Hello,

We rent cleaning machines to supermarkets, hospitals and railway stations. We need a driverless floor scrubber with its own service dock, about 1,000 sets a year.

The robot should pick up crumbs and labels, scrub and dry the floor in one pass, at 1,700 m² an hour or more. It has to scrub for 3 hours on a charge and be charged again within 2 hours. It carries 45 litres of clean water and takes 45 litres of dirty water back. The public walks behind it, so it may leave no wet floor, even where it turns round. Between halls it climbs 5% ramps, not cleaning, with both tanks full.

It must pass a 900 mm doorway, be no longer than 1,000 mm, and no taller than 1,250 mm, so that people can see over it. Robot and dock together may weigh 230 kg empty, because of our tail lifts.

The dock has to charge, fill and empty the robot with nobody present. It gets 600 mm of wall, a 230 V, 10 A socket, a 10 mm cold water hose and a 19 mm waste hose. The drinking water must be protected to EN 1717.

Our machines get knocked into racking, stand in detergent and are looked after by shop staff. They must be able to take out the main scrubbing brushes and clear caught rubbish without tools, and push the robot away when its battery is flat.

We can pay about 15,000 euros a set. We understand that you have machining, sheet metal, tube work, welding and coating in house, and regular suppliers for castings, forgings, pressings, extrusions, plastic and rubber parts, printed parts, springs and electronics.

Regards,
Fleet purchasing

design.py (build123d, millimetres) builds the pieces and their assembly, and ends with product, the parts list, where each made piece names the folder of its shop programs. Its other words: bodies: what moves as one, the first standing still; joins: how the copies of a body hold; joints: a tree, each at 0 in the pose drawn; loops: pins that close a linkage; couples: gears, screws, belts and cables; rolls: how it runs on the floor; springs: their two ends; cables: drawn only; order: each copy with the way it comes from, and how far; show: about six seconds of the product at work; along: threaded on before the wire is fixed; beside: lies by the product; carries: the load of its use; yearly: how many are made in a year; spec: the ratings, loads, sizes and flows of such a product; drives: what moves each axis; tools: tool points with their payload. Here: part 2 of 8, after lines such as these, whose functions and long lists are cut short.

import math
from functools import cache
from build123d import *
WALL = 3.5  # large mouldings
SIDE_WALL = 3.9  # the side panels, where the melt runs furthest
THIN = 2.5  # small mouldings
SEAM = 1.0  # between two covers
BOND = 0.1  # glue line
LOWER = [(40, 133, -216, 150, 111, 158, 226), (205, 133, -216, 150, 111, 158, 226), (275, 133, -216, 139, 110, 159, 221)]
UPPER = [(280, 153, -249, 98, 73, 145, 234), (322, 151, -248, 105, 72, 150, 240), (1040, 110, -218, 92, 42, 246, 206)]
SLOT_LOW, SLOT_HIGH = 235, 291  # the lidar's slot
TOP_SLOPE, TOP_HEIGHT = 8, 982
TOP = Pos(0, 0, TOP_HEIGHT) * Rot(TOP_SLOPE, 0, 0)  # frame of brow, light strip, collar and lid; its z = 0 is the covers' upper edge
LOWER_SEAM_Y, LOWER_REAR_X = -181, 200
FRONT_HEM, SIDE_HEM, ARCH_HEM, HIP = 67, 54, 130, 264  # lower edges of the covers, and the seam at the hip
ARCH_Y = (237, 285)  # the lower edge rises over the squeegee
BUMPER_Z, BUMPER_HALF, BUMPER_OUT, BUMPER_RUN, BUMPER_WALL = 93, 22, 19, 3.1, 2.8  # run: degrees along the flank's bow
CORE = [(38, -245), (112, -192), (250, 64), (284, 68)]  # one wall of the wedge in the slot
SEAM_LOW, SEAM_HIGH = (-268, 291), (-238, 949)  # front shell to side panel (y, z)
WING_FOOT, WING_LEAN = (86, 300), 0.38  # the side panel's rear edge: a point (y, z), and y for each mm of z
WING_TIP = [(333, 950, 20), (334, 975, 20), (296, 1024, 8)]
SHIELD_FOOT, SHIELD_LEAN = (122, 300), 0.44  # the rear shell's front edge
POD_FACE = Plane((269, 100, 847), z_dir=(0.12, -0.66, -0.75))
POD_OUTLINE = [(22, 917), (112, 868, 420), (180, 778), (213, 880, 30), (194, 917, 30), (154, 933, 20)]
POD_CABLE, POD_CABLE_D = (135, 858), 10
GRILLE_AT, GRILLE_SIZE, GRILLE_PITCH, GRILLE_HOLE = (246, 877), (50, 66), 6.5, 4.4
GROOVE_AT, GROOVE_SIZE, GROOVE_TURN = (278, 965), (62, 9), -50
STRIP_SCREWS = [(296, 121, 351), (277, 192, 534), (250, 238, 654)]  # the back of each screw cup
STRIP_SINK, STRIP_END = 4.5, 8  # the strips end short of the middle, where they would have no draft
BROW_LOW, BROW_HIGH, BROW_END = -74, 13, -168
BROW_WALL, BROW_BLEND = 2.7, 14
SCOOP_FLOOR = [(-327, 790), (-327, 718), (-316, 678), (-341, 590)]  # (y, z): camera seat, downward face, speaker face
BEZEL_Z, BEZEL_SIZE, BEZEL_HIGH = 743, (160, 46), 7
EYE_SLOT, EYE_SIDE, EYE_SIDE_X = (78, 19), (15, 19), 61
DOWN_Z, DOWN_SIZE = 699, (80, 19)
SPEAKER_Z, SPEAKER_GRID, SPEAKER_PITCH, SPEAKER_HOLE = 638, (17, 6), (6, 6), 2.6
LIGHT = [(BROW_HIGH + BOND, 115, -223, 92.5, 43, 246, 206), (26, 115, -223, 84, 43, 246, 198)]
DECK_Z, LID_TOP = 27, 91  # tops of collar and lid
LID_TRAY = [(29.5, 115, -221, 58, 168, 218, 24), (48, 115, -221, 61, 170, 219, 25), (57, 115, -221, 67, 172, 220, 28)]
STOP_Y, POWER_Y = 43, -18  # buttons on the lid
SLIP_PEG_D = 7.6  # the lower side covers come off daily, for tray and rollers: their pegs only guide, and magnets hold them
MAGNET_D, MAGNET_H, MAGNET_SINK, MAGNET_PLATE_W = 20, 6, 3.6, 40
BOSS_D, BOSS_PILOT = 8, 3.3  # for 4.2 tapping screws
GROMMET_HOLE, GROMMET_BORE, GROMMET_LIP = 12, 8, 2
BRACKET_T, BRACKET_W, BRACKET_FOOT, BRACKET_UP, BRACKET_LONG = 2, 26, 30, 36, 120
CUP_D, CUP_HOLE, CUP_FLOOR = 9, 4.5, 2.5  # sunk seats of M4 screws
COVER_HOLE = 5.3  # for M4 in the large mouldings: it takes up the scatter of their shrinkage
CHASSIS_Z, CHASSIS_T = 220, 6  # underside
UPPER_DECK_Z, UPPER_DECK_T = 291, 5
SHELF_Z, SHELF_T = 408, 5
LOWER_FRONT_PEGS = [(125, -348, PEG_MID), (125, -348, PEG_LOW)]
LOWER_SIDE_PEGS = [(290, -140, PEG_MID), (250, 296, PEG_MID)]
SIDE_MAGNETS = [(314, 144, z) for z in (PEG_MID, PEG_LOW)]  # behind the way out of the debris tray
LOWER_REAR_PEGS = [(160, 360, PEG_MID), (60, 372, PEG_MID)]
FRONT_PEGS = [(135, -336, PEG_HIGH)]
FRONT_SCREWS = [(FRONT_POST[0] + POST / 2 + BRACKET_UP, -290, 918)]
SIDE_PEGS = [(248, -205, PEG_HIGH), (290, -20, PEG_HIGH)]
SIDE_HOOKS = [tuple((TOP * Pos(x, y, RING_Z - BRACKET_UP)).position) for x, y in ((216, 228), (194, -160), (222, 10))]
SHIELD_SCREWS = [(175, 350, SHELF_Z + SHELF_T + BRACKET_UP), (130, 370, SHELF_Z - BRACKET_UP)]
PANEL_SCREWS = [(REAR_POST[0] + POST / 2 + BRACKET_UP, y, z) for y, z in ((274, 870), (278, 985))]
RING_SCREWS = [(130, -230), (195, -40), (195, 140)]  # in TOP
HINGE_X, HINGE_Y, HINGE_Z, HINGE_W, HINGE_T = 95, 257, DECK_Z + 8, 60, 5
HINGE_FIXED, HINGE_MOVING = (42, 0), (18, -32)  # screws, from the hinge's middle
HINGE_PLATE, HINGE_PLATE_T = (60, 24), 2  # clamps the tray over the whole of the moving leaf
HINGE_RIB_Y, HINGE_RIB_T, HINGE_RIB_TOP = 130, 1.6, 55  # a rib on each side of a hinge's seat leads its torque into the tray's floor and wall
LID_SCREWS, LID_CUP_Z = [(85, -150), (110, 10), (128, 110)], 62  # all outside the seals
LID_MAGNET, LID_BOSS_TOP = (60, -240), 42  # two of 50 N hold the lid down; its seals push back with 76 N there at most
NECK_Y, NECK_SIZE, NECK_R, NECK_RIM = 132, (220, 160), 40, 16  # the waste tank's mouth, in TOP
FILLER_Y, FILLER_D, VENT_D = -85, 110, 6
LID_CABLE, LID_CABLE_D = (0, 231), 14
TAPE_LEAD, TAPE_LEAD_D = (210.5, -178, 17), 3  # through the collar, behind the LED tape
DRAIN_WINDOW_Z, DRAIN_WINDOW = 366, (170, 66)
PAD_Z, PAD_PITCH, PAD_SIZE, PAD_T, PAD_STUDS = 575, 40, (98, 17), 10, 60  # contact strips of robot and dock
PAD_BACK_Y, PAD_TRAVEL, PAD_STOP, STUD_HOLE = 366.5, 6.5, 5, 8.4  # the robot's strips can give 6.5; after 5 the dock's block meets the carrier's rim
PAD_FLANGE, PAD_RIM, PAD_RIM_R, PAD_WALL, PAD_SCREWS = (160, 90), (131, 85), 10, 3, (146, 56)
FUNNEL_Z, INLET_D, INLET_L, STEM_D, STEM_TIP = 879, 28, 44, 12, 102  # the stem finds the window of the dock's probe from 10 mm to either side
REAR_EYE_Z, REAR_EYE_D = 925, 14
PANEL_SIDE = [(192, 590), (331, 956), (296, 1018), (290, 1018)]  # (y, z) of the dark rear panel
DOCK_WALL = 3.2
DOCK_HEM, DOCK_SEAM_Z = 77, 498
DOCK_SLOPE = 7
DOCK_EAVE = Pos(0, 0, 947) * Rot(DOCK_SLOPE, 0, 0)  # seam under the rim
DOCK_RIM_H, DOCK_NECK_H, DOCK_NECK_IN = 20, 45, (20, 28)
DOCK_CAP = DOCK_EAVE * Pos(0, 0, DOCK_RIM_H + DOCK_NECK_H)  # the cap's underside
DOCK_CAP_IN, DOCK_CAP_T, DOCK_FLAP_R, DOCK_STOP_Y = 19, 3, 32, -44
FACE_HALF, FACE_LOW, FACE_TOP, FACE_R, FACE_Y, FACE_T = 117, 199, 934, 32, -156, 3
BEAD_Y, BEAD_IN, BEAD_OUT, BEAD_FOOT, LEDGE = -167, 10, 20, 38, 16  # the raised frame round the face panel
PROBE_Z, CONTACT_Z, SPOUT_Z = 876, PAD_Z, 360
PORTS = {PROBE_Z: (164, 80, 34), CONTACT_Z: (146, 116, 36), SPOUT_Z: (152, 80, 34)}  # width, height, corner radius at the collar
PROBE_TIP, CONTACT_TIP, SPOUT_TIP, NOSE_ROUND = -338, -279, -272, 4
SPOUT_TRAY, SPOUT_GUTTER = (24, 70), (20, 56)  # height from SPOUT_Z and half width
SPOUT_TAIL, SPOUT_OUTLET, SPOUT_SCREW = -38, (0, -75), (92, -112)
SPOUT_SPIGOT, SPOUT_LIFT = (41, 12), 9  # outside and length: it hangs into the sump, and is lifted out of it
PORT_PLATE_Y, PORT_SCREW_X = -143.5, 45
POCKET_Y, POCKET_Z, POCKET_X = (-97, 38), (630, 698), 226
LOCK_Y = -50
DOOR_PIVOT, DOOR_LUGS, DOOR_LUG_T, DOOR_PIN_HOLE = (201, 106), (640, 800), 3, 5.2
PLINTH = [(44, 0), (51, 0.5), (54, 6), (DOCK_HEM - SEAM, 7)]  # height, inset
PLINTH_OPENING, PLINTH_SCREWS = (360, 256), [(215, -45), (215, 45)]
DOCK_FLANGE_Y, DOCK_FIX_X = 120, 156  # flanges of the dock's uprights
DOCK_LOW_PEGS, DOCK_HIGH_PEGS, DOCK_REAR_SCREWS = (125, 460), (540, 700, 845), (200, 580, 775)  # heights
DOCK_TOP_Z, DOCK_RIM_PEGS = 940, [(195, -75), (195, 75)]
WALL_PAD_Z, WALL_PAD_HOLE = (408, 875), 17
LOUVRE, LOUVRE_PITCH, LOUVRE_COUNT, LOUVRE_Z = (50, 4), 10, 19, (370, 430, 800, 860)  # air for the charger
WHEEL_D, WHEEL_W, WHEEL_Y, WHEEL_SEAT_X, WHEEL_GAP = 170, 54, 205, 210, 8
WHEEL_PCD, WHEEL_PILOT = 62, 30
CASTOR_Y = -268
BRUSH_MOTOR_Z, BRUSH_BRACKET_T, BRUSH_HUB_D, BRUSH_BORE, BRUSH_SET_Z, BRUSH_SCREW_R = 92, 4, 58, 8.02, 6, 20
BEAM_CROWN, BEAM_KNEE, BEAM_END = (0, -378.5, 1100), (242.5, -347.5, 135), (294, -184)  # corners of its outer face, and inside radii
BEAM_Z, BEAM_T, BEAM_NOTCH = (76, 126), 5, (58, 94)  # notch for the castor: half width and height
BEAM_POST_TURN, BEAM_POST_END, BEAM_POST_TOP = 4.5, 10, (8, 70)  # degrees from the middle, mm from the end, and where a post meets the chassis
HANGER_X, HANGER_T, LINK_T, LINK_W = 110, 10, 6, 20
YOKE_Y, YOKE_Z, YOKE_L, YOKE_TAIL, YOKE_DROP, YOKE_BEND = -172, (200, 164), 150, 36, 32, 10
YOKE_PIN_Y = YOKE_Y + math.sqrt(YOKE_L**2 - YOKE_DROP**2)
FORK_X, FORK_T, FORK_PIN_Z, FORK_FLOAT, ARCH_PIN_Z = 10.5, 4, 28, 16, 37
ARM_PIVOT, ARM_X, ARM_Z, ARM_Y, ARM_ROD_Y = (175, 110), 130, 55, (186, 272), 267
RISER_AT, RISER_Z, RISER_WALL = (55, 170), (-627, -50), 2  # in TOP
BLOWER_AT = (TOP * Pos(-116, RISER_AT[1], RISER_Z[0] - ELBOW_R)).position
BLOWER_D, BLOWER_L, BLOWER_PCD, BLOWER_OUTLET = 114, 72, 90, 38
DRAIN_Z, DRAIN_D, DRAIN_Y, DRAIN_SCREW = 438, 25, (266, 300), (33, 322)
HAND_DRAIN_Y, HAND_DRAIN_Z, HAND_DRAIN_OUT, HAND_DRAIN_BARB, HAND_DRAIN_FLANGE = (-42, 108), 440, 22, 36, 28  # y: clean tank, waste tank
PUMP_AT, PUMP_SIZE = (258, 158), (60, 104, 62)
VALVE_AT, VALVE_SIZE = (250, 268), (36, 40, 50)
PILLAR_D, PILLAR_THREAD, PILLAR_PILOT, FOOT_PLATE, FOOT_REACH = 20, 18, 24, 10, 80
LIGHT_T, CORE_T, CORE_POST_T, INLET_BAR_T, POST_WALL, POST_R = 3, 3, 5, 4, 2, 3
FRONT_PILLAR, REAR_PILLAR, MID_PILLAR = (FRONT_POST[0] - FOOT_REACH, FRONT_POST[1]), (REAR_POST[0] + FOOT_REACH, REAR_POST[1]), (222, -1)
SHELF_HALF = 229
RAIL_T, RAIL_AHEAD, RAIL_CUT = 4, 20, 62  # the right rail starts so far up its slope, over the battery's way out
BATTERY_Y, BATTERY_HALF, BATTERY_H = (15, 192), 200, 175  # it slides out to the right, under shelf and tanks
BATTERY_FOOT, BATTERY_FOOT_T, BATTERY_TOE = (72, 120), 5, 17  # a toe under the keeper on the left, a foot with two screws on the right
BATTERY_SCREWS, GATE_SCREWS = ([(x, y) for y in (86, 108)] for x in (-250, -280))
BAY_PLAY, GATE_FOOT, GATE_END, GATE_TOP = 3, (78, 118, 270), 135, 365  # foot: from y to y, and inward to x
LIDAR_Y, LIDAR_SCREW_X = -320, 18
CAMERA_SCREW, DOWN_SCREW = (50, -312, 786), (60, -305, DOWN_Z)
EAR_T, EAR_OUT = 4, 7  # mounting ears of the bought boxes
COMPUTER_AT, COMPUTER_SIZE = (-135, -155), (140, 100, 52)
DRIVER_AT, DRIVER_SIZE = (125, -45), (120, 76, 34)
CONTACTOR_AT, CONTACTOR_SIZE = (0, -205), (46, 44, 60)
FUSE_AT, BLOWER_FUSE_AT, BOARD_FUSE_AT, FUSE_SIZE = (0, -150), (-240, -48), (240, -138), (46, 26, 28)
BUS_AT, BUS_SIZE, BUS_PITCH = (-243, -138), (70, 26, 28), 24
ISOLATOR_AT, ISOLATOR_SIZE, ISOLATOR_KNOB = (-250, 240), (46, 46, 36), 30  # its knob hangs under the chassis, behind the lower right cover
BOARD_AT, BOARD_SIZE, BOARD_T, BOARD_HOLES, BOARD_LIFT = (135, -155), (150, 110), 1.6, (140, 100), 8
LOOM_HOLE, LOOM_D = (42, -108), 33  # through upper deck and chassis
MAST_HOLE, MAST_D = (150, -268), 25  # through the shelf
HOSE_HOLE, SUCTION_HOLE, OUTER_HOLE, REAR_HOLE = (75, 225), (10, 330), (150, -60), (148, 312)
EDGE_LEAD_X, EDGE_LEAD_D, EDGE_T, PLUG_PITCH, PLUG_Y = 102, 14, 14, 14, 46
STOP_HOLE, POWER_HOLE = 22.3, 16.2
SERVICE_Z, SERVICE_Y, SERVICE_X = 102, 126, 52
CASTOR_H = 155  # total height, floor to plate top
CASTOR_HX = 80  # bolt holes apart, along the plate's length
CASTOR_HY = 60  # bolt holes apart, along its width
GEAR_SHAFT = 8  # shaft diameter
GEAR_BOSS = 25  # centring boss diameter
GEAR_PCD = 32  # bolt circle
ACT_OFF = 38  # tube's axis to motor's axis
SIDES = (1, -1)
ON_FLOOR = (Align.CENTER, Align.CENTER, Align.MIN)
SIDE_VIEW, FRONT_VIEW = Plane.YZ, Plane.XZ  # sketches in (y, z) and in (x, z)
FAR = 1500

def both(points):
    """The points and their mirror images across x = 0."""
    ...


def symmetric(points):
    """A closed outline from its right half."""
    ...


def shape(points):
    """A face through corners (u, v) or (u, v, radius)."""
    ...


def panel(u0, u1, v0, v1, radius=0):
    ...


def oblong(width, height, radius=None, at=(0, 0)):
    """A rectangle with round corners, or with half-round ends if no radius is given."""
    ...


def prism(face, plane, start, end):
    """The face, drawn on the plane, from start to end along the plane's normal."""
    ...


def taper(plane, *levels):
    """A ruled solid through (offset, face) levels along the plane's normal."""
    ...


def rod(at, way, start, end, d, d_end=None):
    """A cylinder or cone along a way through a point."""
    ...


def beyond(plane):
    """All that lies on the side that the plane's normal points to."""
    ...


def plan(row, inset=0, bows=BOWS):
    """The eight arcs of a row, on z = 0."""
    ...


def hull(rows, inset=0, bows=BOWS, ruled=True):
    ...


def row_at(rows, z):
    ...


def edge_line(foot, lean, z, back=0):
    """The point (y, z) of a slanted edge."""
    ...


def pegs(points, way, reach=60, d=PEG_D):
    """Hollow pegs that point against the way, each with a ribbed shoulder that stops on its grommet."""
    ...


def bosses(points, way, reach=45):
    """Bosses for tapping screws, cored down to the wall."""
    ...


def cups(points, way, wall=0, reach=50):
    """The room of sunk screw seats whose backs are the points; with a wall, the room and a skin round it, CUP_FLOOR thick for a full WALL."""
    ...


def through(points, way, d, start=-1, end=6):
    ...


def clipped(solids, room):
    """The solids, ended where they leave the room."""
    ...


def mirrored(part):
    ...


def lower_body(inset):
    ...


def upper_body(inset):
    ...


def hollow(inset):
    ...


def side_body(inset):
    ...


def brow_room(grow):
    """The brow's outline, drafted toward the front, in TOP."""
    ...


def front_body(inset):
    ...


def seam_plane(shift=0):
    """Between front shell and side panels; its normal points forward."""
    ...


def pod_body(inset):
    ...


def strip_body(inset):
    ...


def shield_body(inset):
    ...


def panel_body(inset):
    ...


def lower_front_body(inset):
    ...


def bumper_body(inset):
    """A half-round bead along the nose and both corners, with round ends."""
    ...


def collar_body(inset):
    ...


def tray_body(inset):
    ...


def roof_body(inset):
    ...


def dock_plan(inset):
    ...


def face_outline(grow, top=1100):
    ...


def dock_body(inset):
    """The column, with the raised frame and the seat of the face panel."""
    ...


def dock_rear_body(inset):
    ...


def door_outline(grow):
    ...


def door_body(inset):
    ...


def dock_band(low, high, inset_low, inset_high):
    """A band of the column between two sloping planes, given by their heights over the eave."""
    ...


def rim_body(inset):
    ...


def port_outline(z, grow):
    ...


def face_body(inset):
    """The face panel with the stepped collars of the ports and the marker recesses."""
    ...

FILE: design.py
def nosed(inset, *levels):
    """A port's sleeve, its front edge rounded."""
    solid = taper(FRONT_VIEW, *levels)
    return solid.fillet(NOSE_ROUND - inset, solid.faces().sort_by(Axis.Y)[0].edges())


@cache
def probe_body(inset):
    return nosed(inset, (-PORT_PLATE_Y - inset, port_outline(PROBE_Z, -0.4 - inset)), (-PROBE_TIP - inset, port_outline(PROBE_Z, -4 - inset)))


@cache
def contact_body(inset):
    sleeve = nosed(inset, (-PORT_PLATE_Y - inset, port_outline(CONTACT_Z, -0.4 - inset)), (212 - inset, port_outline(CONTACT_Z, -5 - inset)))
    nose = nosed(
        inset, (190, oblong(126 - 2 * inset, 99 - 2 * inset, 22 - inset, (0, CONTACT_Z))),
        (-CONTACT_TIP - inset, oblong(122 - 2 * inset, 95 - 2 * inset, 20 - inset, (0, CONTACT_Z))),
    )
    return sleeve.fuse(nose)


@cache
def spout_body(inset):
    def level(z, half, draft):
        return z, shape(
            symmetric([(half - inset - draft, SPOUT_TIP + inset + draft, 10 - inset), (half - inset - draft, SPOUT_TAIL - inset - draft, 10 - inset)])
        )

    (high, half), (low, narrow) = SPOUT_TRAY, SPOUT_GUTTER
    tray = taper(Plane.XY, level(SPOUT_Z - 3 + inset, half, 0.8), level(SPOUT_Z + high + 0.1 * inset, half, 0))
    gutter = taper(
        Plane.XY,
        (
            SPOUT_Z - low + inset,
            oblong(2 * (narrow - inset) - 1.6, SPOUT_TAIL - SPOUT_TIP - 18 - 2 * inset, 9 - inset, (0, (SPOUT_TAIL + SPOUT_TIP) / 2)),
        ),
        (SPOUT_Z + 5, oblong(2 * (narrow - inset), SPOUT_TAIL - SPOUT_TIP - 16 - 2 * inset, 10 - inset, (0, (SPOUT_TAIL + SPOUT_TIP) / 2))),
    )
    return tray.fuse(gutter)


@cache
def plinth_body(inset):
    rows = [
        (PLINTH[0][0] - 0.01 * inset, PLINTH[0][1]), *((z - 0.5 * inset, step) for z, step in PLINTH[1:-1]), (PLINTH[-1][0] - inset, PLINTH[-1][1])
    ]
    return taper(Plane.XY, *((z, dock_plan(step + inset)) for z, step in rows))


@cache
def cap_body(inset):
    """In DOCK_CAP: a flat top that bends down at the front into the face panel's plane."""
    back = DOCK_CAP.inverse()
    foot, knee = ((back * Pos(0, FACE_Y + inset, z)).position for z in (FACE_TOP - 20, FACE_TOP + 60))
    top = DOCK_CAP_T - inset
    corner = foot.Y + (knee.Y - foot.Y) * (top - foot.Z) / (knee.Z - foot.Z)
    return prism(shape([(foot.Y, foot.Z), (200, foot.Z), (200, top), (corner, top, DOCK_FLAP_R - inset)]), SIDE_VIEW, -300, 300)


# ================================================================ covers of the robot
def core_notch():
    return shape(symmetric([(CORE[0][0] + 4, CORE[0][1] - 9), *((x + 5, y - 4) for x, y in CORE[1:3])]))


def make_lower_front_cover():
    with BuildPart() as cover:
        add(lower_front_body(0))
        with BuildSketch(SIDE_VIEW):
            add(panel(-FAR, LOWER_SEAM_Y - SEAM / 2, FRONT_HEM, 300))
        extrude(amount=400, both=True, mode=Mode.INTERSECT)
        add(lower_front_body(WALL), mode=Mode.SUBTRACT)
        with BuildSketch(Plane.XY.offset(CHASSIS_Z)):
            add(core_notch())
        extrude(amount=30, mode=Mode.SUBTRACT)
        add(clipped(pegs(both(LOWER_FRONT_PEGS), (0, -1, 0)), lower_body(WALL / 2)))
        add(through([(EDGE_LEAD_X, -370, BUMPER_Z)], (0, -1, 0), 8, -10, 20), mode=Mode.SUBTRACT)  # lead of the contact edge
    return cover.part


def lower_side_outline():
    knee = edge_line(SHIELD_FOOT, SHIELD_LEAN, SLOT_LOW)
    front = LOWER_SEAM_Y + SEAM / 2
    return shape([
        (front, FRONT_HEM), (front + 15, SIDE_HEM, 6), (ARCH_Y[0], SIDE_HEM, 20), (ARCH_Y[1], ARCH_HEM, 20), (450, ARCH_HEM), (450, HIP - SEAM / 2),
        (edge_line(SHIELD_FOOT, SHIELD_LEAN, HIP)[0], HIP - SEAM / 2), (*knee, 42), (front, SLOT_LOW),
    ])


@cache
def make_lower_left_cover():
    with BuildPart() as cover:
        add(lower_body(0))
        add(prism(lower_side_outline(), SIDE_VIEW, LOWER_REAR_X + SEAM / 2, 400), mode=Mode.INTERSECT)
        add(lower_body(WALL), mode=Mode.SUBTRACT)
        seats = bosses([(x + MAGNET_H, y, z) for x, y, z in SIDE_MAGNETS], (1, 0, 0))
        add(clipped(pegs(LOWER_SIDE_PEGS, (1, 0, 0), d=SLIP_PEG_D) + seats, lower_body(WALL / 2)))
    return cover.part


def make_lower_right_cover():
    return mirrored(make_lower_left_cover())


def make_lower_rear_cover():
    with BuildPart() as cover:
        add(lower_body(0))
        with BuildSketch(FRONT_VIEW):
            add(panel(SEAM / 2 - LOWER_REAR_X, LOWER_REAR_X - SEAM / 2, ARCH_HEM, HIP - SEAM / 2))
        extrude(amount=-500, mode=Mode.INTERSECT)
        add(lower_body(WALL), mode=Mode.SUBTRACT)
        add(clipped(pegs(both(LOWER_REAR_PEGS), (0, 1, 0)), lower_body(WALL / 2)))
    return cover.part


def make_bumper():
    with BuildPart() as bumper:
        add(bumper_body(0))
        add(bumper_body(BUMPER_WALL), mode=Mode.SUBTRACT)
    return bumper.part


def make_front_shell():
    seat = SCOOP_FLOOR[0][0]
    with BuildPart() as shell:
        add(front_body(0))
        add(beyond(seam_plane(-SEAM / 2)), mode=Mode.INTERSECT)
        add([beyond(Plane(TOP)), beyond(-Plane.XY.offset(SLOT_HIGH))], mode=Mode.SUBTRACT)
        add(front_body(WALL), mode=Mode.SUBTRACT)
        add(clipped(pegs(both(FRONT_PEGS), (0, -1, 0)) + bosses(both([*FRONT_SCREWS, CAMERA_SCREW, DOWN_SCREW]), (0, -1, 0)), front_body(WALL / 2)))
        with BuildSketch(FRONT_VIEW.offset(-seat - 20)):
            add(oblong(2 * EYE_SIDE_X + EYE_SIDE[0] + 2, EYE_SLOT[1] + 4, None, (0, BEZEL_Z)))
            add(oblong(*DOWN_SIZE, 7, (0, DOWN_Z)))
            with Locations((0, SPEAKER_Z)):
                with GridLocations(*SPEAKER_PITCH, *SPEAKER_GRID):
                    Circle(SPEAKER_HOLE / 2)
        extrude(amount=40, mode=Mode.SUBTRACT)
    return shell.part


def brow_and_temples():
    band = prism(panel(-300, 300, SEAM / 2, 70), FRONT_VIEW, -BROW_END, 410)
    return brow_room(-SEAM / 2).fuse(band)


def make_brow():
    with BuildPart() as brow:
        add(upper_body(0))
        add(TOP * brow_and_temples().cut(beyond(Plane.XY.offset(BROW_HIGH))), mode=Mode.INTERSECT)
        add(upper_body(BROW_WALL), mode=Mode.SUBTRACT)
    return brow.part


def make_light_strip():
    """In TOP: a diffuser in front of the LED tape."""
    with BuildPart() as strip:
        add(hull(LIGHT))
        add(hull(LIGHT, WALL), mode=Mode.SUBTRACT)
        add(beyond(FRONT_VIEW.offset(-BROW_END)), mode=Mode.INTERSECT)
    return strip.part


def bezel_body(inset):
    width, height = (size - 2 * inset for size in BEZEL_SIZE)
    return taper(Plane.XY, (0, oblong(width, height)), (BEZEL_HIGH - inset, oblong(width - 3 + 0.4 * inset, height - 3 + 0.4 * inset)))


def make_bezel():
    """Its back lies on z = 0."""
    with BuildPart() as bezel:
        add(bezel_body(0))
        add(bezel_body(THIN), mode=Mode.SUBTRACT)
        with BuildSketch():
            add(oblong(*EYE_SLOT, 6))
            for side in SIDES:
                add(oblong(*EYE_SIDE, None, (side * EYE_SIDE_X, 0)))
        extrude(amount=BEZEL_HIGH, mode=Mode.SUBTRACT)
    return bezel.part


def side_outline():
    front = [(y + SEAM / 2, z) for y, z in (SEAM_HIGH, SEAM_LOW)]
    return shape([
        *front, (*edge_line(WING_FOOT, WING_LEAN, SLOT_HIGH), 24), *WING_TIP[:2],
        (WING_TIP[2][0], TOP_HEIGHT + WING_TIP[2][0] * math.tan(math.radians(TOP_SLOPE)), WING_TIP[2][2]),
    ])


@cache
def make_left_panel():
    width, height = GRILLE_SIZE
    spots = [((i + j % 2 / 2) * GRILLE_PITCH, j * GRILLE_PITCH * math.sin(math.pi / 3)) for i in range(-5, 5) for j in range(-6, 7)]
    with BuildPart() as side:
        add(side_body(0))
        with BuildSketch(SIDE_VIEW):
            add(side_outline())
        extrude(amount=400, mode=Mode.INTERSECT)
        add(side_body(SIDE_WALL), mode=Mode.SUBTRACT)
        add(clipped(pegs(SIDE_PEGS + SIDE_HOOKS, (1, 0, 0)), side_body(WALL / 2)))
        groove = Pos(GROOVE_AT) * Rot(0, 0, GROOVE_TURN) * oblong(*GROOVE_SIZE)
        add(prism(groove, SIDE_VIEW, 200, 300).cut(upper_body(1.4)), mode=Mode.SUBTRACT)
        with BuildSketch(SIDE_VIEW.offset(200)):
            with Locations([(GRILLE_AT[0] + u, GRILLE_AT[1] + v) for u, v in spots if math.hypot(2 * u / width, 2 * v / height) < 0.94]):
                Circle(GRILLE_HOLE / 2)
            with Locations(POD_CABLE):
                Circle(POD_CABLE_D / 2)
        extrude(amount=100, mode=Mode.SUBTRACT)
    return side.part


def make_right_panel():
    return mirrored(make_left_panel())


@cache
def make_left_pod_window():
    with BuildPart() as window:
        add(hollow(-0.15))
        add(prism(oblong(260, 260, 0), POD_FACE, -26, 5), mode=Mode.INTERSECT)
        add(pod_body(0), mode=Mode.INTERSECT)
        add(pod_body(THIN), mode=Mode.SUBTRACT)
    return window.part


def make_right_pod_window():
    return mirrored(make_left_pod_window())


@cache
def make_left_pod():
    with BuildPart() as pod:
        with BuildSketch(SIDE_VIEW.offset(200)):
            add(shape(POD_OUTLINE))
        extrude(amount=120)
        add(upper_body(-THIN - BOND), mode=Mode.INTERSECT)
        add(upper_body(-BOND), mode=Mode.SUBTRACT)
    return pod.part


def make_right_pod():
    return mirrored(make_left_pod())


@cache
def make_left_strip():
    low, high = CHASSIS_Z + CHASSIS_T + 2, 850
    lap = [(high, -7), (600, -7), (580, 0.6), (410, 0.6), (390, -7), (low, -7)]  # it runs under the side panel, but for where that dips

    def outline(draft):
        return shape([
            *(edge_line(WING_FOOT, WING_LEAN, z, back + draft) for z, back in lap),
            *(edge_line(SHIELD_FOOT, SHIELD_LEAN, z, 11 - draft) for z in (low, high)),
        ])

    with BuildPart() as strip:
        add(taper(SIDE_VIEW, (STRIP_END, outline(3.8)), (335, outline(-0.2))))
        add(strip_body(0), mode=Mode.INTERSECT)
        add([strip_body(WALL), *through(STRIP_SCREWS, (1, 0, 0), COVER_HOLE)], mode=Mode.SUBTRACT)
    return strip.part


def make_right_strip():
    return mirrored(make_left_strip())


def shield_outline(grow=0):
    return shape([
        edge_line(SHIELD_FOOT, SHIELD_LEAN, HIP + SEAM / 2, -grow), (600, HIP + SEAM / 2), (600, 850), edge_line(SHIELD_FOOT, SHIELD_LEAN, 850, -grow)
    ])


def make_rear_shell():
    with BuildPart() as shell:
        add(shield_body(0))
        with BuildSketch(SIDE_VIEW):
            add(shield_outline())
        extrude(amount=400, both=True, mode=Mode.INTERSECT)
        add([shield_body(WALL), *through(both(SHIELD_SCREWS), (0, 1, 0), COVER_HOLE)], mode=Mode.SUBTRACT)
        with BuildSketch(FRONT_VIEW.offset(-340)):  # way in for the dock's spout, and way out for outfall and contacts
            add(oblong(*DRAIN_WINDOW, 14, (0, DRAIN_WINDOW_Z)))
            with Locations((0, DRAIN_Z)):
                Circle(DRAIN_D / 2 + 2)
            add(oblong(PAD_RIM[0] + 5, PAD_RIM[1] + 5, PAD_RIM_R + 2.5, (0, PAD_Z)))
        extrude(amount=-80, mode=Mode.SUBTRACT)
    return shell.part


def panel_outline():
    """Between the side panels, and arched over the dark strips."""
    outer = [(278, 646), (264, 740), (249, 840), (227, 950), (229, 1030)]
    arch = [(60, 839), (135, 828, 170), (205, 786, 170), (254, 712, 170), (274.5, 646)]
    return shape(symmetric([*arch, *outer]))


def make_rear_panel():
    with BuildPart() as rear:
        add(panel_body(0))
        with BuildSketch(FRONT_VIEW):
            add(panel_outline())
        extrude(amount=-400, mode=Mode.INTERSECT)
        ahead = prism(
            shape([(0, 500), (PANEL_SIDE[0][0] - 60, 500), (PANEL_SIDE[-1][0], 1000), (PANEL_SIDE[-1][0], 1100), (0, 1100)]), SIDE_VIEW, -330, 330
        )
        add(
            [panel_body(WALL), ahead.cut(*cups(both(PANEL_SCREWS), (0, 1, 0), WALL)), *through(both(PANEL_SCREWS), (0, 1, 0), COVER_HOLE)],
            mode=Mode.SUBTRACT,
        )
        add(
            through([(0, 280, FUNNEL_Z)], (0, 1, 0), INLET_D + 3, 0, 60) + through([(0, 300, REAR_EYE_Z)], (0, 1, 0), REAR_EYE_D, 0, 40)
            + through([(0, 295, 987)], (0, 1, 0), 16, 0, 40),
            mode=Mode.SUBTRACT,
        )
    return rear.part


def hinge_screws(leaf):
    return both([(HINGE_X + s * leaf[0], HINGE_Y + leaf[1]) for s in SIDES])


def collar_moulding():
    with BuildPart() as collar:
        add(collar_body(0))
        add(collar_body(WALL), mode=Mode.SUBTRACT)
        with BuildSketch(Plane.XY.offset(DECK_Z)):  # under the lid
            add(oblong(NECK_SIZE[0] + 8, NECK_SIZE[1] + 8, NECK_R + 4, (0, NECK_Y)))
            with Locations((0, FILLER_Y)):
                Circle(FILLER_D / 2 + 4)
            with Locations(LID_CABLE):
                Circle(LID_CABLE_D / 2 + 3)  # clears the grommet in the top plate
            with Locations(both([LID_MAGNET])):
                Circle(MAGNET_D / 2 + 2)
            with Locations(both(RING_SCREWS) + hinge_screws(HINGE_FIXED)):
                Circle(COVER_HOLE / 2)
        extrude(amount=-WALL, mode=Mode.SUBTRACT)
    return collar.part


def make_collar():
    """In TOP."""
    with BuildPart() as collar:
        add(collar_moulding())
        add(rod(TAPE_LEAD, (1, 0, 0), -8, 3, TAPE_LEAD_D), mode=Mode.SUBTRACT)
    return collar.part


def hinge_ribs():
    """In TOP."""
    floor = LID_TRAY[0][0] + 1
    side = prism(shape([(HINGE_RIB_Y, floor), (HINGE_Y, floor), (HINGE_Y, HINGE_RIB_TOP), (HINGE_Y - 50, HINGE_RIB_TOP)]), SIDE_VIEW, -200, 200)
    return [
        side & taper(Plane.XY, *((z, oblong(t, 300, 0, (x, HINGE_Y - 100))) for z, t in ((floor, HINGE_RIB_T + 0.3), (HINGE_RIB_TOP, HINGE_RIB_T - 0.3))))
        for x, in both([(HINGE_X + s * (HINGE_W / 2 + THIN),) for s in SIDES])
    ]


def make_hinge_plate():
    """The screws' line is the x axis."""
    return plate(oblong(*HINGE_PLATE, 3, (0, 3)), HINGE_PLATE_T, [(CUP_HOLE, both([(HINGE_MOVING[0], 0)]))])


def make_lid_tray():
    """In TOP."""
    with BuildPart() as tray:
        add(tray_body(0)[0])
        add(tray_body(THIN)[1])
        add([tray_body(THIN)[0], *tray_body(0)[1], beyond(-Plane.XY.offset(LID_TRAY[0][0]))], mode=Mode.SUBTRACT)
        add(clipped(hinge_ribs(), tray_body(THIN / 2)[0]))
        add([rod((x, y, 0), (0, 0, 1), LID_TRAY[0][0], LID_BOSS_TOP, BOSS_D + 0.5, BOSS_D) for x, y in both([LID_MAGNET])])
        with BuildSketch(Plane.XY.offset(DECK_Z)):
            with Locations(both([LID_MAGNET])):
                Circle(BOSS_PILOT / 2)
            with Locations(both(LID_SCREWS) + hinge_screws(HINGE_MOVING)):
                Circle(CUP_HOLE / 2)
            with Locations(LID_CABLE):
                Circle(LID_CABLE_D / 2)
            with Locations((0, FILLER_Y)):  # the clean tank breathes through the lid
                Circle(VENT_D / 2)
        extrude(amount=LID_CUP_Z, mode=Mode.SUBTRACT)
    return tray.part


def make_lid():
    """In TOP."""
    with BuildPart() as lid:
        add(roof_body(0))
        add(roof_body(WALL), mode=Mode.SUBTRACT)
        add(clipped(bosses([(x, y, LID_CUP_Z) for x, y in both(LID_SCREWS)], (0, 0, 1)), roof_body(WALL / 2)))
        add([rod((0, STOP_Y, 80), (0, 0, 1), 0, 15, STOP_HOLE), rod((0, POWER_Y, 80), (0, 0, 1), 0, 15, POWER_HOLE)], mode=Mode.SUBTRACT)
    return lid.part


# ================================================================ covers of the dock, in DOCK
def dock_front(x0, x1, z0, z1, heights):
    """A front shell between two heights, cut open behind the face panel."""
    fixings = [(x, -DOCK_FLANGE_Y, z) for x, z in both([(DOCK_FIX_X, z) for z in heights]) if x0 < x < x1]
    with BuildPart() as shell:
        with BuildSketch(FRONT_VIEW.offset(SEAM / 2)):
            add(panel(x0, x1, z0, z1))
            add(face_outline(-LEDGE), mode=Mode.SUBTRACT)
        extrude(amount=200)
        add(dock_body(0), mode=Mode.INTERSECT)
        add([dock_body(DOCK_WALL), beyond(Plane(DOCK_EAVE).offset(-SEAM / 2))], mode=Mode.SUBTRACT)
        add(clipped(pegs(fixings, (0, -1, 0)), dock_body(DOCK_WALL / 2)))
    return shell.part


def make_dock_lower_shell():
    return dock_front(-300, 300, DOCK_HEM, DOCK_SEAM_Z - SEAM / 2, DOCK_LOW_PEGS)


def make_dock_door_shell():
    with BuildPart() as shell:
        add(dock_front(0, 300, DOCK_SEAM_Z + SEAM / 2, 1000, DOCK_HIGH_PEGS))
        with BuildSketch(SIDE_VIEW.offset(190)):
            add(door_outline(SEAM))
        extrude(amount=100, mode=Mode.SUBTRACT)
    return shell.part


def make_dock_plain_shell():
    return dock_front(-300, 0, DOCK_SEAM_Z + SEAM / 2, 1000, DOCK_HIGH_PEGS)


def make_dock_rear_shell():
    with BuildPart() as shell:
        with BuildSketch(FRONT_VIEW.offset(-SEAM / 2)):
            add(panel(-300, 300, DOCK_HEM, 1000))
        extrude(amount=-200)
        add(dock_rear_body(0), mode=Mode.INTERSECT)
        doorway = prism(door_outline(SEAM), SIDE_VIEW, DOCK_FIX_X + CUP_D, 300)
        add([dock_rear_body(DOCK_WALL), beyond(Plane(DOCK_EAVE).offset(-SEAM / 2)), doorway], mode=Mode.SUBTRACT)
        add(
            through(both([(DOCK_FIX_X, DOCK_FLANGE_Y, z) for z in DOCK_REAR_SCREWS]), (0, 1, 0), COVER_HOLE) + through(
                both([(DOCK_FIX_X, DOCK_FLANGE_Y, z) for z in WALL_PAD_Z]), (0, 1, 0), WALL_PAD_HOLE, 0, 50
            ),
            mode=Mode.SUBTRACT,
        )
        with BuildSketch(FRONT_VIEW.offset(-140)):  # mains, water, sewer and air
            add(oblong(150, 38, 12, (0, SERVICE_Z)))
            with Locations([(0, z) for z in LOUVRE_Z]):
                with GridLocations(LOUVRE_PITCH, 0, LOUVRE_COUNT, 1):
                    SlotOverall(*LOUVRE, rotation=90)
        extrude(amount=-30, mode=Mode.SUBTRACT)
    return shell.part


def door_moulding():
    x, y = DOOR_PIVOT
    with BuildPart() as door:
        with BuildSketch(SIDE_VIEW.offset(130)):
            add(door_outline(0))
        extrude(amount=170)
        add(door_body(0), mode=Mode.INTERSECT)
        add(door_body(DOCK_WALL), mode=Mode.SUBTRACT)
        lugs = [
            taper(SIDE_VIEW, (x - 7, panel(y - 7, y + 7, z + 0.4, z + DOOR_LUG_T)), (x + 33, panel(y - 7.5, y + 7.5, z, z + DOOR_LUG_T + 0.4)))
            for z in DOOR_LUGS
        ]
        add(clipped(lugs, door_body(DOCK_WALL / 2)))
        with BuildSketch(SIDE_VIEW.offset(POCKET_X)):
            with Locations((LOCK_Y, sum(POCKET_Z) / 2)):
                Circle(9.6)
                Rectangle(20, 16.2, mode=Mode.INTERSECT)
        extrude(amount=-DOCK_WALL, mode=Mode.SUBTRACT)
    return door.part


def make_dock_door():
    with BuildPart() as door:
        add(door_moulding())
        add(through([(*DOOR_PIVOT, z) for z in DOOR_LUGS], (0, 0, 1), DOOR_PIN_HOLE, -1, 4), mode=Mode.SUBTRACT)
    return door.part


def flap_room():
    """The rim is open for the cap's flap."""
    return prism(shape(symmetric([(FACE_HALF + 1.5, 900), (FACE_HALF + 2, 936), (FACE_HALF + 30, 1000)])), FRONT_VIEW, 60, 180)


def make_dock_rim():
    with BuildPart() as rim:
        add(rim_body(0))
        add([rim_body(DOCK_WALL), beyond(-Plane(DOCK_EAVE).offset(SEAM / 2))], mode=Mode.SUBTRACT)
        with BuildSketch(Plane.XY.offset(900)):
            add(dock_plan(60))
        extrude(amount=120, mode=Mode.SUBTRACT)
        add(flap_room(), mode=Mode.SUBTRACT)
        add(clipped(pegs([(x, y, DOCK_TOP_Z) for x, y in both(DOCK_RIM_PEGS)], (0, 0, 1), 80), rim_body(DOCK_WALL / 2)))
    return rim.part


def neck_body(inset):
    return dock_band(
        DOCK_RIM_H + BOND - 0.01 * inset, (DOCK_RIM_H + DOCK_NECK_H) / math.cos(math.radians(DOCK_SLOPE)) - BOND + 0.01 * inset,
        DOCK_NECK_IN[0] + inset, DOCK_NECK_IN[1] + inset,
    )

def make_dock_neck():
    with BuildPart() as neck:
        add(neck_body(0))
        add(neck_body(DOCK_WALL), mode=Mode.SUBTRACT)
    return neck.part


def make_dock_cap():
    """In DOCK_CAP."""
    foot = (DOCK_CAP.inverse() * Pos(0, FACE_Y, FACE_TOP + SEAM / 2)).position.Z
    with BuildPart() as cap:
        with BuildSketch(Plane.XY.offset(foot)):
            with Locations((0, 5)):
                add(dock_plan(DOCK_CAP_IN))
            add(panel(-FACE_HALF, FACE_HALF, -200, 0))
        extrude(amount=100)
        add(cap_body(0), mode=Mode.INTERSECT)
        add([cap_body(DOCK_CAP_T), rod((0, DOCK_STOP_Y, 0), (0, 0, 1), -1, 5, STOP_HOLE)], mode=Mode.SUBTRACT)
    return cap.part


def spout_outline(grow):
    (high, half), (low, narrow) = SPOUT_TRAY, SPOUT_GUTTER
    return shape(symmetric([
        (narrow + grow, SPOUT_Z - low - grow), (narrow + grow, SPOUT_Z - 3 - grow), (half + grow, SPOUT_Z - 3 - grow),
        (half + grow, SPOUT_Z + high + grow),
    ]))


def face_panel(z0, z1):
    with BuildPart() as face:
        with BuildSketch(FRONT_VIEW.offset(-FACE_Y - FACE_T)):
            add(face_outline(0))
            add(panel(-200, 200, z0, z1), mode=Mode.INTERSECT)
            add([port_outline(PROBE_Z, 0), port_outline(CONTACT_Z, 0), spout_outline(0.6)], mode=Mode.SUBTRACT)
        extrude(amount=40)
        add(face_body(0), mode=Mode.INTERSECT)
        add(face_body(FACE_T), mode=Mode.SUBTRACT)
    return face.part


def make_dock_upper_face():
    return face_panel(DOCK_SEAM_Z + SEAM / 2, FACE_TOP - SEAM / 2)


def make_dock_lower_face():
    return face_panel(0, DOCK_SEAM_Z - SEAM / 2)


def port_screws(z):
    """(x, z) of the screws in a port's flange."""
    return both([(PORT_SCREW_X, z + s * (PORTS[z][1] / 2 + 8)) for s in SIDES])


def port_flange(z):
    with BuildPart() as flange:
        with BuildSketch(FRONT_VIEW.offset(-PORT_PLATE_Y)):
            add(oblong(PORTS[z][0] + 10, PORTS[z][1] + 30, 24, (0, z)))
            with Locations(port_screws(z)):
                Circle(CUP_HOLE / 2, mode=Mode.SUBTRACT)
        extrude(amount=THIN)
    return flange.part


def make_dock_probe():
    with BuildPart() as probe:
        add([probe_body(0), port_flange(PROBE_Z)])
        add(probe_body(THIN), mode=Mode.SUBTRACT)
        with BuildSketch(FRONT_VIEW.offset(-PROBE_TIP)):
            add(oblong(33, 40, 6, (0, PROBE_Z + 3)))
        extrude(amount=-THIN, mode=Mode.SUBTRACT)
    return probe.part


def make_dock_contact_block():
    with BuildPart() as block:
        add([contact_body(0), port_flange(CONTACT_Z)])
        add(contact_body(THIN), mode=Mode.SUBTRACT)
        with BuildSketch(FRONT_VIEW.offset(-CONTACT_TIP)):
            with Locations((0, CONTACT_Z)):
                with GridLocations(PAD_STUDS, PAD_PITCH, 2, 2):
                    Circle(STUD_HOLE / 2)
        extrude(amount=-THIN, mode=Mode.SUBTRACT)
    return block.part


def make_dock_spout():
    with BuildPart() as spout:
        add(spout_body(0))
        with BuildSketch(Plane.XY.offset(SPOUT_Z + SPOUT_TRAY[0])):  # ears
            add(oblong(2 * SPOUT_SCREW[0] + 16, 26, 6, (0, SPOUT_SCREW[1])))
            with Locations(both([SPOUT_SCREW])):
                Circle(CUP_HOLE / 2, mode=Mode.SUBTRACT)
        extrude(amount=-THIN)
        floor, (d, length) = (*SPOUT_OUTLET, SPOUT_Z - SPOUT_GUTTER[0]), SPOUT_SPIGOT
        add(rod(floor, (0, 0, -1), 0, length, d, d - 0.4))
        add([spout_body(THIN), rod(floor, (0, 0, -1), -THIN, length, d - 2 * THIN, d - 2 * THIN + 0.5)], mode=Mode.SUBTRACT)
    return spout.part


def make_dock_plinth():
    """One half; the other is the same, turned round."""
    with BuildPart() as plinth:
        add(plinth_body(0))
        add(plinth_body(DOCK_WALL), mode=Mode.SUBTRACT)
        with BuildSketch(Plane.XY.offset(DOCK_HEM)):
            add(oblong(*PLINTH_OPENING, 10))
        extrude(amount=-10, mode=Mode.SUBTRACT)
        add(clipped(bosses([(x, y, PLINTH[0][0]) for x, y in both(PLINTH_SCREWS)], (0, 0, 1)), plinth_body(DOCK_WALL / 2)))
        split(bisect_by=FRONT_VIEW.offset(SEAM / 4))
    return plinth.part


# ================================================================ frame of the robot: all S235, welded and powder coated but for the core
def folded(points, t, r):
    """The section of a bent sheet: one face runs through the points, the metal lies to their left. A point may carry its own inside radius."""
    corners = [Vector(p[0], p[1]) for p in points]
    ways = [(b - a).normalized() for a, b in zip(corners, corners[1:])]
    near, far = [], []
    for k, corner in enumerate(corners):
        a, b = ways[max(k - 1, 0)], ways[min(k, len(ways) - 1)]
        turn, inside = a.cross(b).Z, points[k][2] if len(points[k]) > 2 else r
        shifted = corner + Vector(-a.Y - b.Y, a.X + b.X) * (t / (1 + a.dot(b)))
        bent = abs(turn) > 1e-6
        near.append((corner.X, corner.Y, bent * (inside + t * (turn > 0))))
        far.append((shifted.X, shifted.Y, bent * (inside + t * (turn < 0))))
    return shape(near + far[::-1])


def plate(outline, t, holes=(), windows=(), plane=Plane.XY):
    """A flat piece; holes are (diameter, points)."""
    with BuildPart() as flat:
        with BuildSketch(plane):
            add(outline)
            for window in windows:
                add(window, mode=Mode.SUBTRACT)
            for d, points in holes:
                with Locations([tuple(p[:2]) for p in points]):
                    Circle(d / 2, mode=Mode.SUBTRACT)
        extrude(amount=t)
    return flat.part


def ring_of(d, count=4, first=45, at=(0, 0)):
    return [(at[0] + d / 2 * math.cos(a), at[1] + d / 2 * math.sin(a)) for a in (math.radians(first + 360 * k / count) for k in range(count))]


def ears(at, size, along_y=False):
    """The two screws of a bought box."""
    return [(at[0], at[1] + s * (size[1] / 2 + EAR_OUT)) if along_y else (at[0] + s * (size[0] / 2 + EAR_OUT), at[1]) for s in SIDES]


def board_screws():
    return [(BOARD_AT[0] + u * BOARD_HOLES[0] / 2, BOARD_AT[1] + v * BOARD_HOLES[1] / 2) for u in SIDES for v in SIDES]


def box_screws():
    return [
        *ears(COMPUTER_AT, COMPUTER_SIZE), *both(ears(DRIVER_AT, DRIVER_SIZE)), *ears(CONTACTOR_AT, CONTACTOR_SIZE), *ears(FUSE_AT, FUSE_SIZE),
        *(p for at, size in ((BLOWER_FUSE_AT, FUSE_SIZE), (BOARD_FUSE_AT, FUSE_SIZE), (BUS_AT, BUS_SIZE)) for p in ears(at, size[1::-1], True)),
    ]


def chassis_screws():
    return [*ears(PUMP_AT, PUMP_SIZE, True), *ears(VALVE_AT, VALVE_SIZE, True), *ears(ISOLATOR_AT, ISOLATOR_SIZE, True)]


def actuator_window(y):
    return oblong(48, 86, 6, (0, y - ACT_OFF / 2))


def make_chassis_plate():
    holes = [
        (4, chassis_screws()), (6, BATTERY_SCREWS + GATE_SCREWS), (46, [(BLOWER_AT.X - BLOWER_OUTLET, BLOWER_AT.Y - BLOWER_OUTLET)]),
        (LOOM_D, both([LOOM_HOLE])), (MAST_D, [HOSE_HOLE, *both([OUTER_HOLE])]), (ISOLATOR_KNOB + 4, [ISOLATOR_AT]),
    ]
    return plate(
        Face(plan(LOWER[0], 13)), CHASSIS_T, holes,
        [oblong(100, 50, None, SUCTION_HOLE), actuator_window(YOKE_PIN_Y), actuator_window(ARM_ROD_Y), oblong(280, 110, 30, (0, sum(BATTERY_Y) / 2))],
    )


def make_wheel_bracket():
    """The hub motor's seat is z = 0, its axis the z axis."""
    high = CHASSIS_Z - WHEEL_D / 2
    with BuildPart() as bracket:
        with BuildSketch(Plane.XZ.offset(-high)):
            add(folded([(62, -45), (62, 0), (-62, 0), (-62, -45)], CHASSIS_T, 6))
        extrude(amount=high + 48)
        with BuildSketch():
            Circle(WHEEL_PILOT / 2 + 0.1)
            with Locations(ring_of(WHEEL_PCD)):
                Circle(4.5)
        extrude(amount=-CHASSIS_T, mode=Mode.SUBTRACT)
    return bracket.part


def castor_screws():
    return [(u * CASTOR_HY / 2, CASTOR_Y + v * CASTOR_HX / 2) for u in SIDES for v in SIDES]


def make_castor_bracket():
    with BuildPart() as bracket:
        with BuildSketch(FRONT_VIEW.offset(-CASTOR_Y)):
            add(folded([(-66, CHASSIS_Z), (-66, CASTOR_H), (66, CASTOR_H), (66, CHASSIS_Z)], CHASSIS_T, 6))
        extrude(amount=55, both=True)
        add(through([(x, y, CASTOR_H) for x, y in castor_screws()], (0, 0, 1), 9), mode=Mode.SUBTRACT)
    return bracket.part


def make_brush_bracket():
    """The gear motor stands on z = 0."""
    with BuildPart() as bracket:
        with BuildSketch(FRONT_VIEW):
            add(folded([(-42, CHASSIS_Z - BRUSH_MOTOR_Z), (-42, -BRUSH_BRACKET_T), (24, -BRUSH_BRACKET_T)], BRUSH_BRACKET_T, 5))
        extrude(amount=25, both=True)
        with BuildSketch():
            Circle(GEAR_BOSS / 2 + 0.1)
            add(panel(0, 30, -GEAR_SHAFT / 2 - 0.5, GEAR_SHAFT / 2 + 0.5))  # the shaft comes in from the side
            with Locations(ring_of(GEAR_PCD)):
                Circle(CUP_HOLE / 2)
        extrude(amount=-BRUSH_BRACKET_T, mode=Mode.SUBTRACT)
    return bracket.part


def beam_crown():
    """The centre of the beam's bow."""
    (_, y, r), (knee_x, knee_y, _) = BEAM_CROWN, BEAM_KNEE
    return Pos(0, y + (r + BEAM_T) / math.cos(math.atan2(knee_y - y, knee_x)), 0)


def make_bumper_beam():
    """The nose cover lies against it when the bumper is pushed."""
    left = [BEAM_KNEE, BEAM_END]
    centre, (half, high) = beam_crown().position, BEAM_NOTCH
    with BuildPart() as beam:
        with BuildSketch(Plane.XY.offset(BEAM_Z[0])):
            add(folded([*((-x, *rest) for x, *rest in left[::-1]), BEAM_CROWN, *left], BEAM_T, BEAM_T))
        extrude(amount=BEAM_Z[1] - BEAM_Z[0])
        with BuildSketch(FRONT_VIEW):
            add(shape(symmetric([(half, BEAM_Z[0]), (half - 14, high, 10)])))
        extrude(amount=400, mode=Mode.SUBTRACT)
        for d, points in ((18, both(LOWER_FRONT_PEGS[1:])), (EDGE_LEAD_D, [(EDGE_LEAD_X, 0, BUMPER_Z)])):  # for the cover's pegs and the contact edge's lead
            add([rod((0, centre.Y, z), (x, -BEAM_CROWN[2], 0), 1000, 1200, d) for x, _, z in points], mode=Mode.SUBTRACT)
    return beam.part


def make_beam_post():
    """x points inward from the beam's back, y up."""
    near, far = BEAM_POST_TOP
    with BuildPart() as gusset:
        with BuildSketch():
            add(shape([(0, BEAM_Z[0] + 4), (12, BEAM_Z[0] + 4, 4), (far, CHASSIS_Z), (near, CHASSIS_Z), (0, BEAM_Z[1])]))
        extrude(amount=CHASSIS_T / 2, both=True)
    return gusset.part


def make_magnet_plate():
    _, y, low = SIDE_MAGNETS[-1]
    half = MAGNET_PLATE_W / 2
    return plate(shape([(y - half, CHASSIS_Z), (y - half, low - 15, 8), (y + half, low - 15, 8), (y + half, CHASSIS_Z)]), CHASSIS_T)


def make_lift_hanger():
    return plate(
        shape([(YOKE_Y - 14, CHASSIS_Z), (YOKE_Y - 14, YOKE_Z[1] - 12, 10), (YOKE_Y + 12, YOKE_Z[1] - 12, 10), (YOKE_Y + 50, CHASSIS_Z)]), HANGER_T,
        [(6, [(YOKE_Y, z) for z in YOKE_Z])],
    )


def make_arm_hanger():
    y, z = ARM_PIVOT
    return plate(shape([(y - 26, CHASSIS_Z), (y - 13, z - 12, 11), (y + 13, z - 12, 11), (y + 26, CHASSIS_Z)]), HANGER_T, [(6, [ARM_PIVOT])])


def make_actuator_arch():
    """Spans the actuator's gearbox; the pin lies over the origin, the motor toward +x."""
    return plate(
        shape([(-35, 0), (-25, 0), (-25, 26, 3), (65, 26, 3), (65, 0), (73, 0), (73, 40, 8), (0, ARCH_PIN_Z + 14, 40), (-35, 42, 8)]), FORK_T,
        [(6.2, [(0, ARCH_PIN_Z)])],
    )


def make_core_post():
    return plate(panel(-CORE[0][0], CORE[0][0], CHASSIS_Z + CHASSIS_T, UPPER_DECK_Z), CORE_POST_T, plane=FRONT_VIEW.offset(-CORE[0][1]))


def core_wall(corners):
    with BuildPart() as wall:
        with BuildSketch():
            add(folded(corners, CORE_T, 4))
        extrude(amount=(UPPER_DECK_Z - CHASSIS_Z - CHASSIS_T) / 2, both=True)
    return wall.part


def on_core(y):
    """A point on the wedge's long flank."""
    (x0, y0), (x1, y1) = CORE[1:3]
    return x0 + (x1 - x0) * (y - y0) / (y1 - y0), y


def make_core_wall():
    return core_wall(CORE)


def make_short_core_wall():
    """The right one ends ahead of the battery, and the gate carries it on."""
    return core_wall([*CORE[:2], on_core(BATTERY_Y[0] - 2 * BAY_PLAY)])


def make_battery_gate():
    """Shuts the battery's way out, and takes the right strip's lowest screw."""
    x, floor, (near, far, inner) = STRIP_SCREWS[0][0], CHASSIS_Z + CHASSIS_T, GATE_FOOT
    start, low = on_core(BATTERY_Y[0] - 2 * BAY_PLAY + SEAM), floor + 2 * CORE_T + 1
    with BuildPart() as gate:
        with BuildSketch(Plane.XY.offset(low)):
            add(folded([start, CORE[2], (x, CORE[3][1] + 1.5), (x, GATE_END)], CORE_T, 4))
        extrude(amount=GATE_TOP - low)
        with BuildSketch(SIDE_VIEW):
            add(shape([(0, UPPER_DECK_Z - SEAM), (near + 8, UPPER_DECK_Z - SEAM, 4), (GATE_END - 28, GATE_TOP), (0, GATE_TOP)]))
        extrude(amount=400, mode=Mode.SUBTRACT)
        with BuildSketch(FRONT_VIEW.offset(-near)):
            add(folded([(inner, floor), (x, floor), (x, low + 1)], CORE_T, CORE_T))
        extrude(amount=near - far)
        add([*through(STRIP_SCREWS[:1], (-1, 0, 0), 4), *through([(-u, y, floor) for u, y in GATE_SCREWS], (0, 0, 1), 6.6)], mode=Mode.SUBTRACT)
    return mirrored(gate.part)


def make_battery_keeper():
    """Bridges the battery's toe; drawn in (y, z) from the chassis plate's top."""
    (y0, y1), high = BATTERY_FOOT, BATTERY_FOOT_T + 0.3
    return plate(
        shape([(y0 - 20, 0), (y0 - 0.5, 0), (y0 - 0.5, high), (y1 + 0.5, high), (y1 + 0.5, 0), (y1 + 20, 0), (y1 + 20, 22, 6), (y0 - 20, 22, 6)]), CHASSIS_T
    )


def make_upper_deck():
    front = BATTERY_Y[0] - BAY_PLAY
    bay = shape([(-400, front), (BATTERY_HALF + 4, front, 2), (BATTERY_HALF + 4, 72), (400, 72), (400, 500), (-400, 500)])
    holes = [
        (4, box_screws()), (3, board_screws()), (CUP_HOLE, both([(LIDAR_SCREW_X, LIDAR_Y)])), (12, [(0, LIDAR_Y + 10)]), (LOOM_D, both([LOOM_HOLE]))
    ]
    return plate(Face(plan(row_at(UPPER, UPPER_DECK_Z), 5)), UPPER_DECK_T, holes, [bay, actuator_window(YOKE_PIN_Y)])


def pillar(foot):
    with BuildPart() as bar:
        Cylinder(PILLAR_D / 2, SHELF_Z - foot, align=ON_FLOOR)
        with Locations((0, 0, SHELF_Z - foot)):
            Hole(4, PILLAR_THREAD)  # M8
            Hole(3.4, PILLAR_PILOT)
    return bar.part


def make_short_pillar():
    return pillar(UPPER_DECK_Z + UPPER_DECK_T)


def make_long_pillar():
    return pillar(CHASSIS_Z + CHASSIS_T)


def make_blower_bracket():
    """The blower's face is z = 0, its axis the z axis."""
    low = CHASSIS_Z + CHASSIS_T - round(BLOWER_AT.Z, 1)
    with BuildPart() as bracket:
        with BuildSketch(Plane.YZ):
            add(folded([(low, 33), (low, 0), (44, 0)], LIGHT_T, LIGHT_T))
        extrude(amount=45, both=True)
        with BuildSketch():
            add(oblong(42, 120, None, (0, 39)))
            with Locations(ring_of(BLOWER_PCD)):
                Circle(CUP_HOLE / 2)
        extrude(amount=LIGHT_T, mode=Mode.SUBTRACT)
    return bracket.part


def bracket(holes, d):
    """A cover's bracket: z points to the cover, x to the plate that its foot is welded on."""
    with BuildPart() as angle:
        with BuildSketch(FRONT_VIEW):
            add(folded([(BRACKET_UP, -BRACKET_FOOT), (BRACKET_UP, 0), (min(holes) - 13, 0)], BRACKET_T, BRACKET_T))
        extrude(amount=BRACKET_W / 2, both=True)
        add(through([(x, 0, 0) for x in holes], (0, 0, -1), d, 0, BRACKET_T), mode=Mode.SUBTRACT)
    return angle.part


def make_peg_bracket():
    return bracket([0], GROMMET_HOLE)


def make_long_bracket():
    return bracket([0, BRACKET_UP - BRACKET_LONG], GROMMET_HOLE)


def make_screw_bracket():
    return bracket([0], 5.4)  # clears a 4.2 screw, or takes an M4 clinch nut


def riser_spot(side, z):
    """Where a riser's axis passes the height z."""
    at = (TOP * Pos(side * RISER_AT[0], RISER_AT[1], 0)).position
    return at.X, at.Y + (at.Z - z) * math.tan(math.radians(TOP_SLOPE))


def make_shelf():
    """Carries the tanks. It has no opening over the electrics, and drips run off its ends."""
    outline = shape(symmetric([(165, -286, 10), (SHELF_HALF - 12, -250, 10), (SHELF_HALF - 12, 300, 10), (188, 352), (143, 370)]))
    holes = [
        (9, both([FRONT_PILLAR, REAR_PILLAR])), (4, both([DRAIN_SCREW])), (44, [riser_spot(s, SHELF_Z) for s in SIDES]),
        (MAST_D, both([MAST_HOLE, REAR_HOLE])),
    ]
    with BuildPart() as shelf:
        add(plate(outline, SHELF_T, holes, plane=Plane.XY.offset(SHELF_Z)))
        with BuildSketch(FRONT_VIEW.offset(215)):
            add(folded([(-SHELF_HALF - SHELF_T, SHELF_Z + 32), (-SHELF_HALF - SHELF_T, SHELF_Z), (1 - SHELF_HALF + 12, SHELF_Z)], SHELF_T, 5))
            mirror(about=Plane.YZ)
        extrude(amount=-440)
        with BuildSketch(SIDE_VIEW):  # for the tanks' drain elbows
            add([oblong(HAND_DRAIN_FLANGE + 8, HAND_DRAIN_FLANGE + 4, 6, (y, HAND_DRAIN_Z)) for y in HAND_DRAIN_Y])
        extrude(amount=SHELF_HALF + SHELF_T, mode=Mode.SUBTRACT)
    return shelf.part


def rail_plane():
    """The slanted plane of the rails behind the dark strips: x across, y up the slope, z forward."""
    (_, y0, z0), (_, y1, z1) = STRIP_SCREWS[0], STRIP_SCREWS[-1]
    return Plane((0, y0, z0), x_dir=(1, 0, 0), z_dir=(0, z0 - z1, y1 - y0)).offset(RAIL_AHEAD)
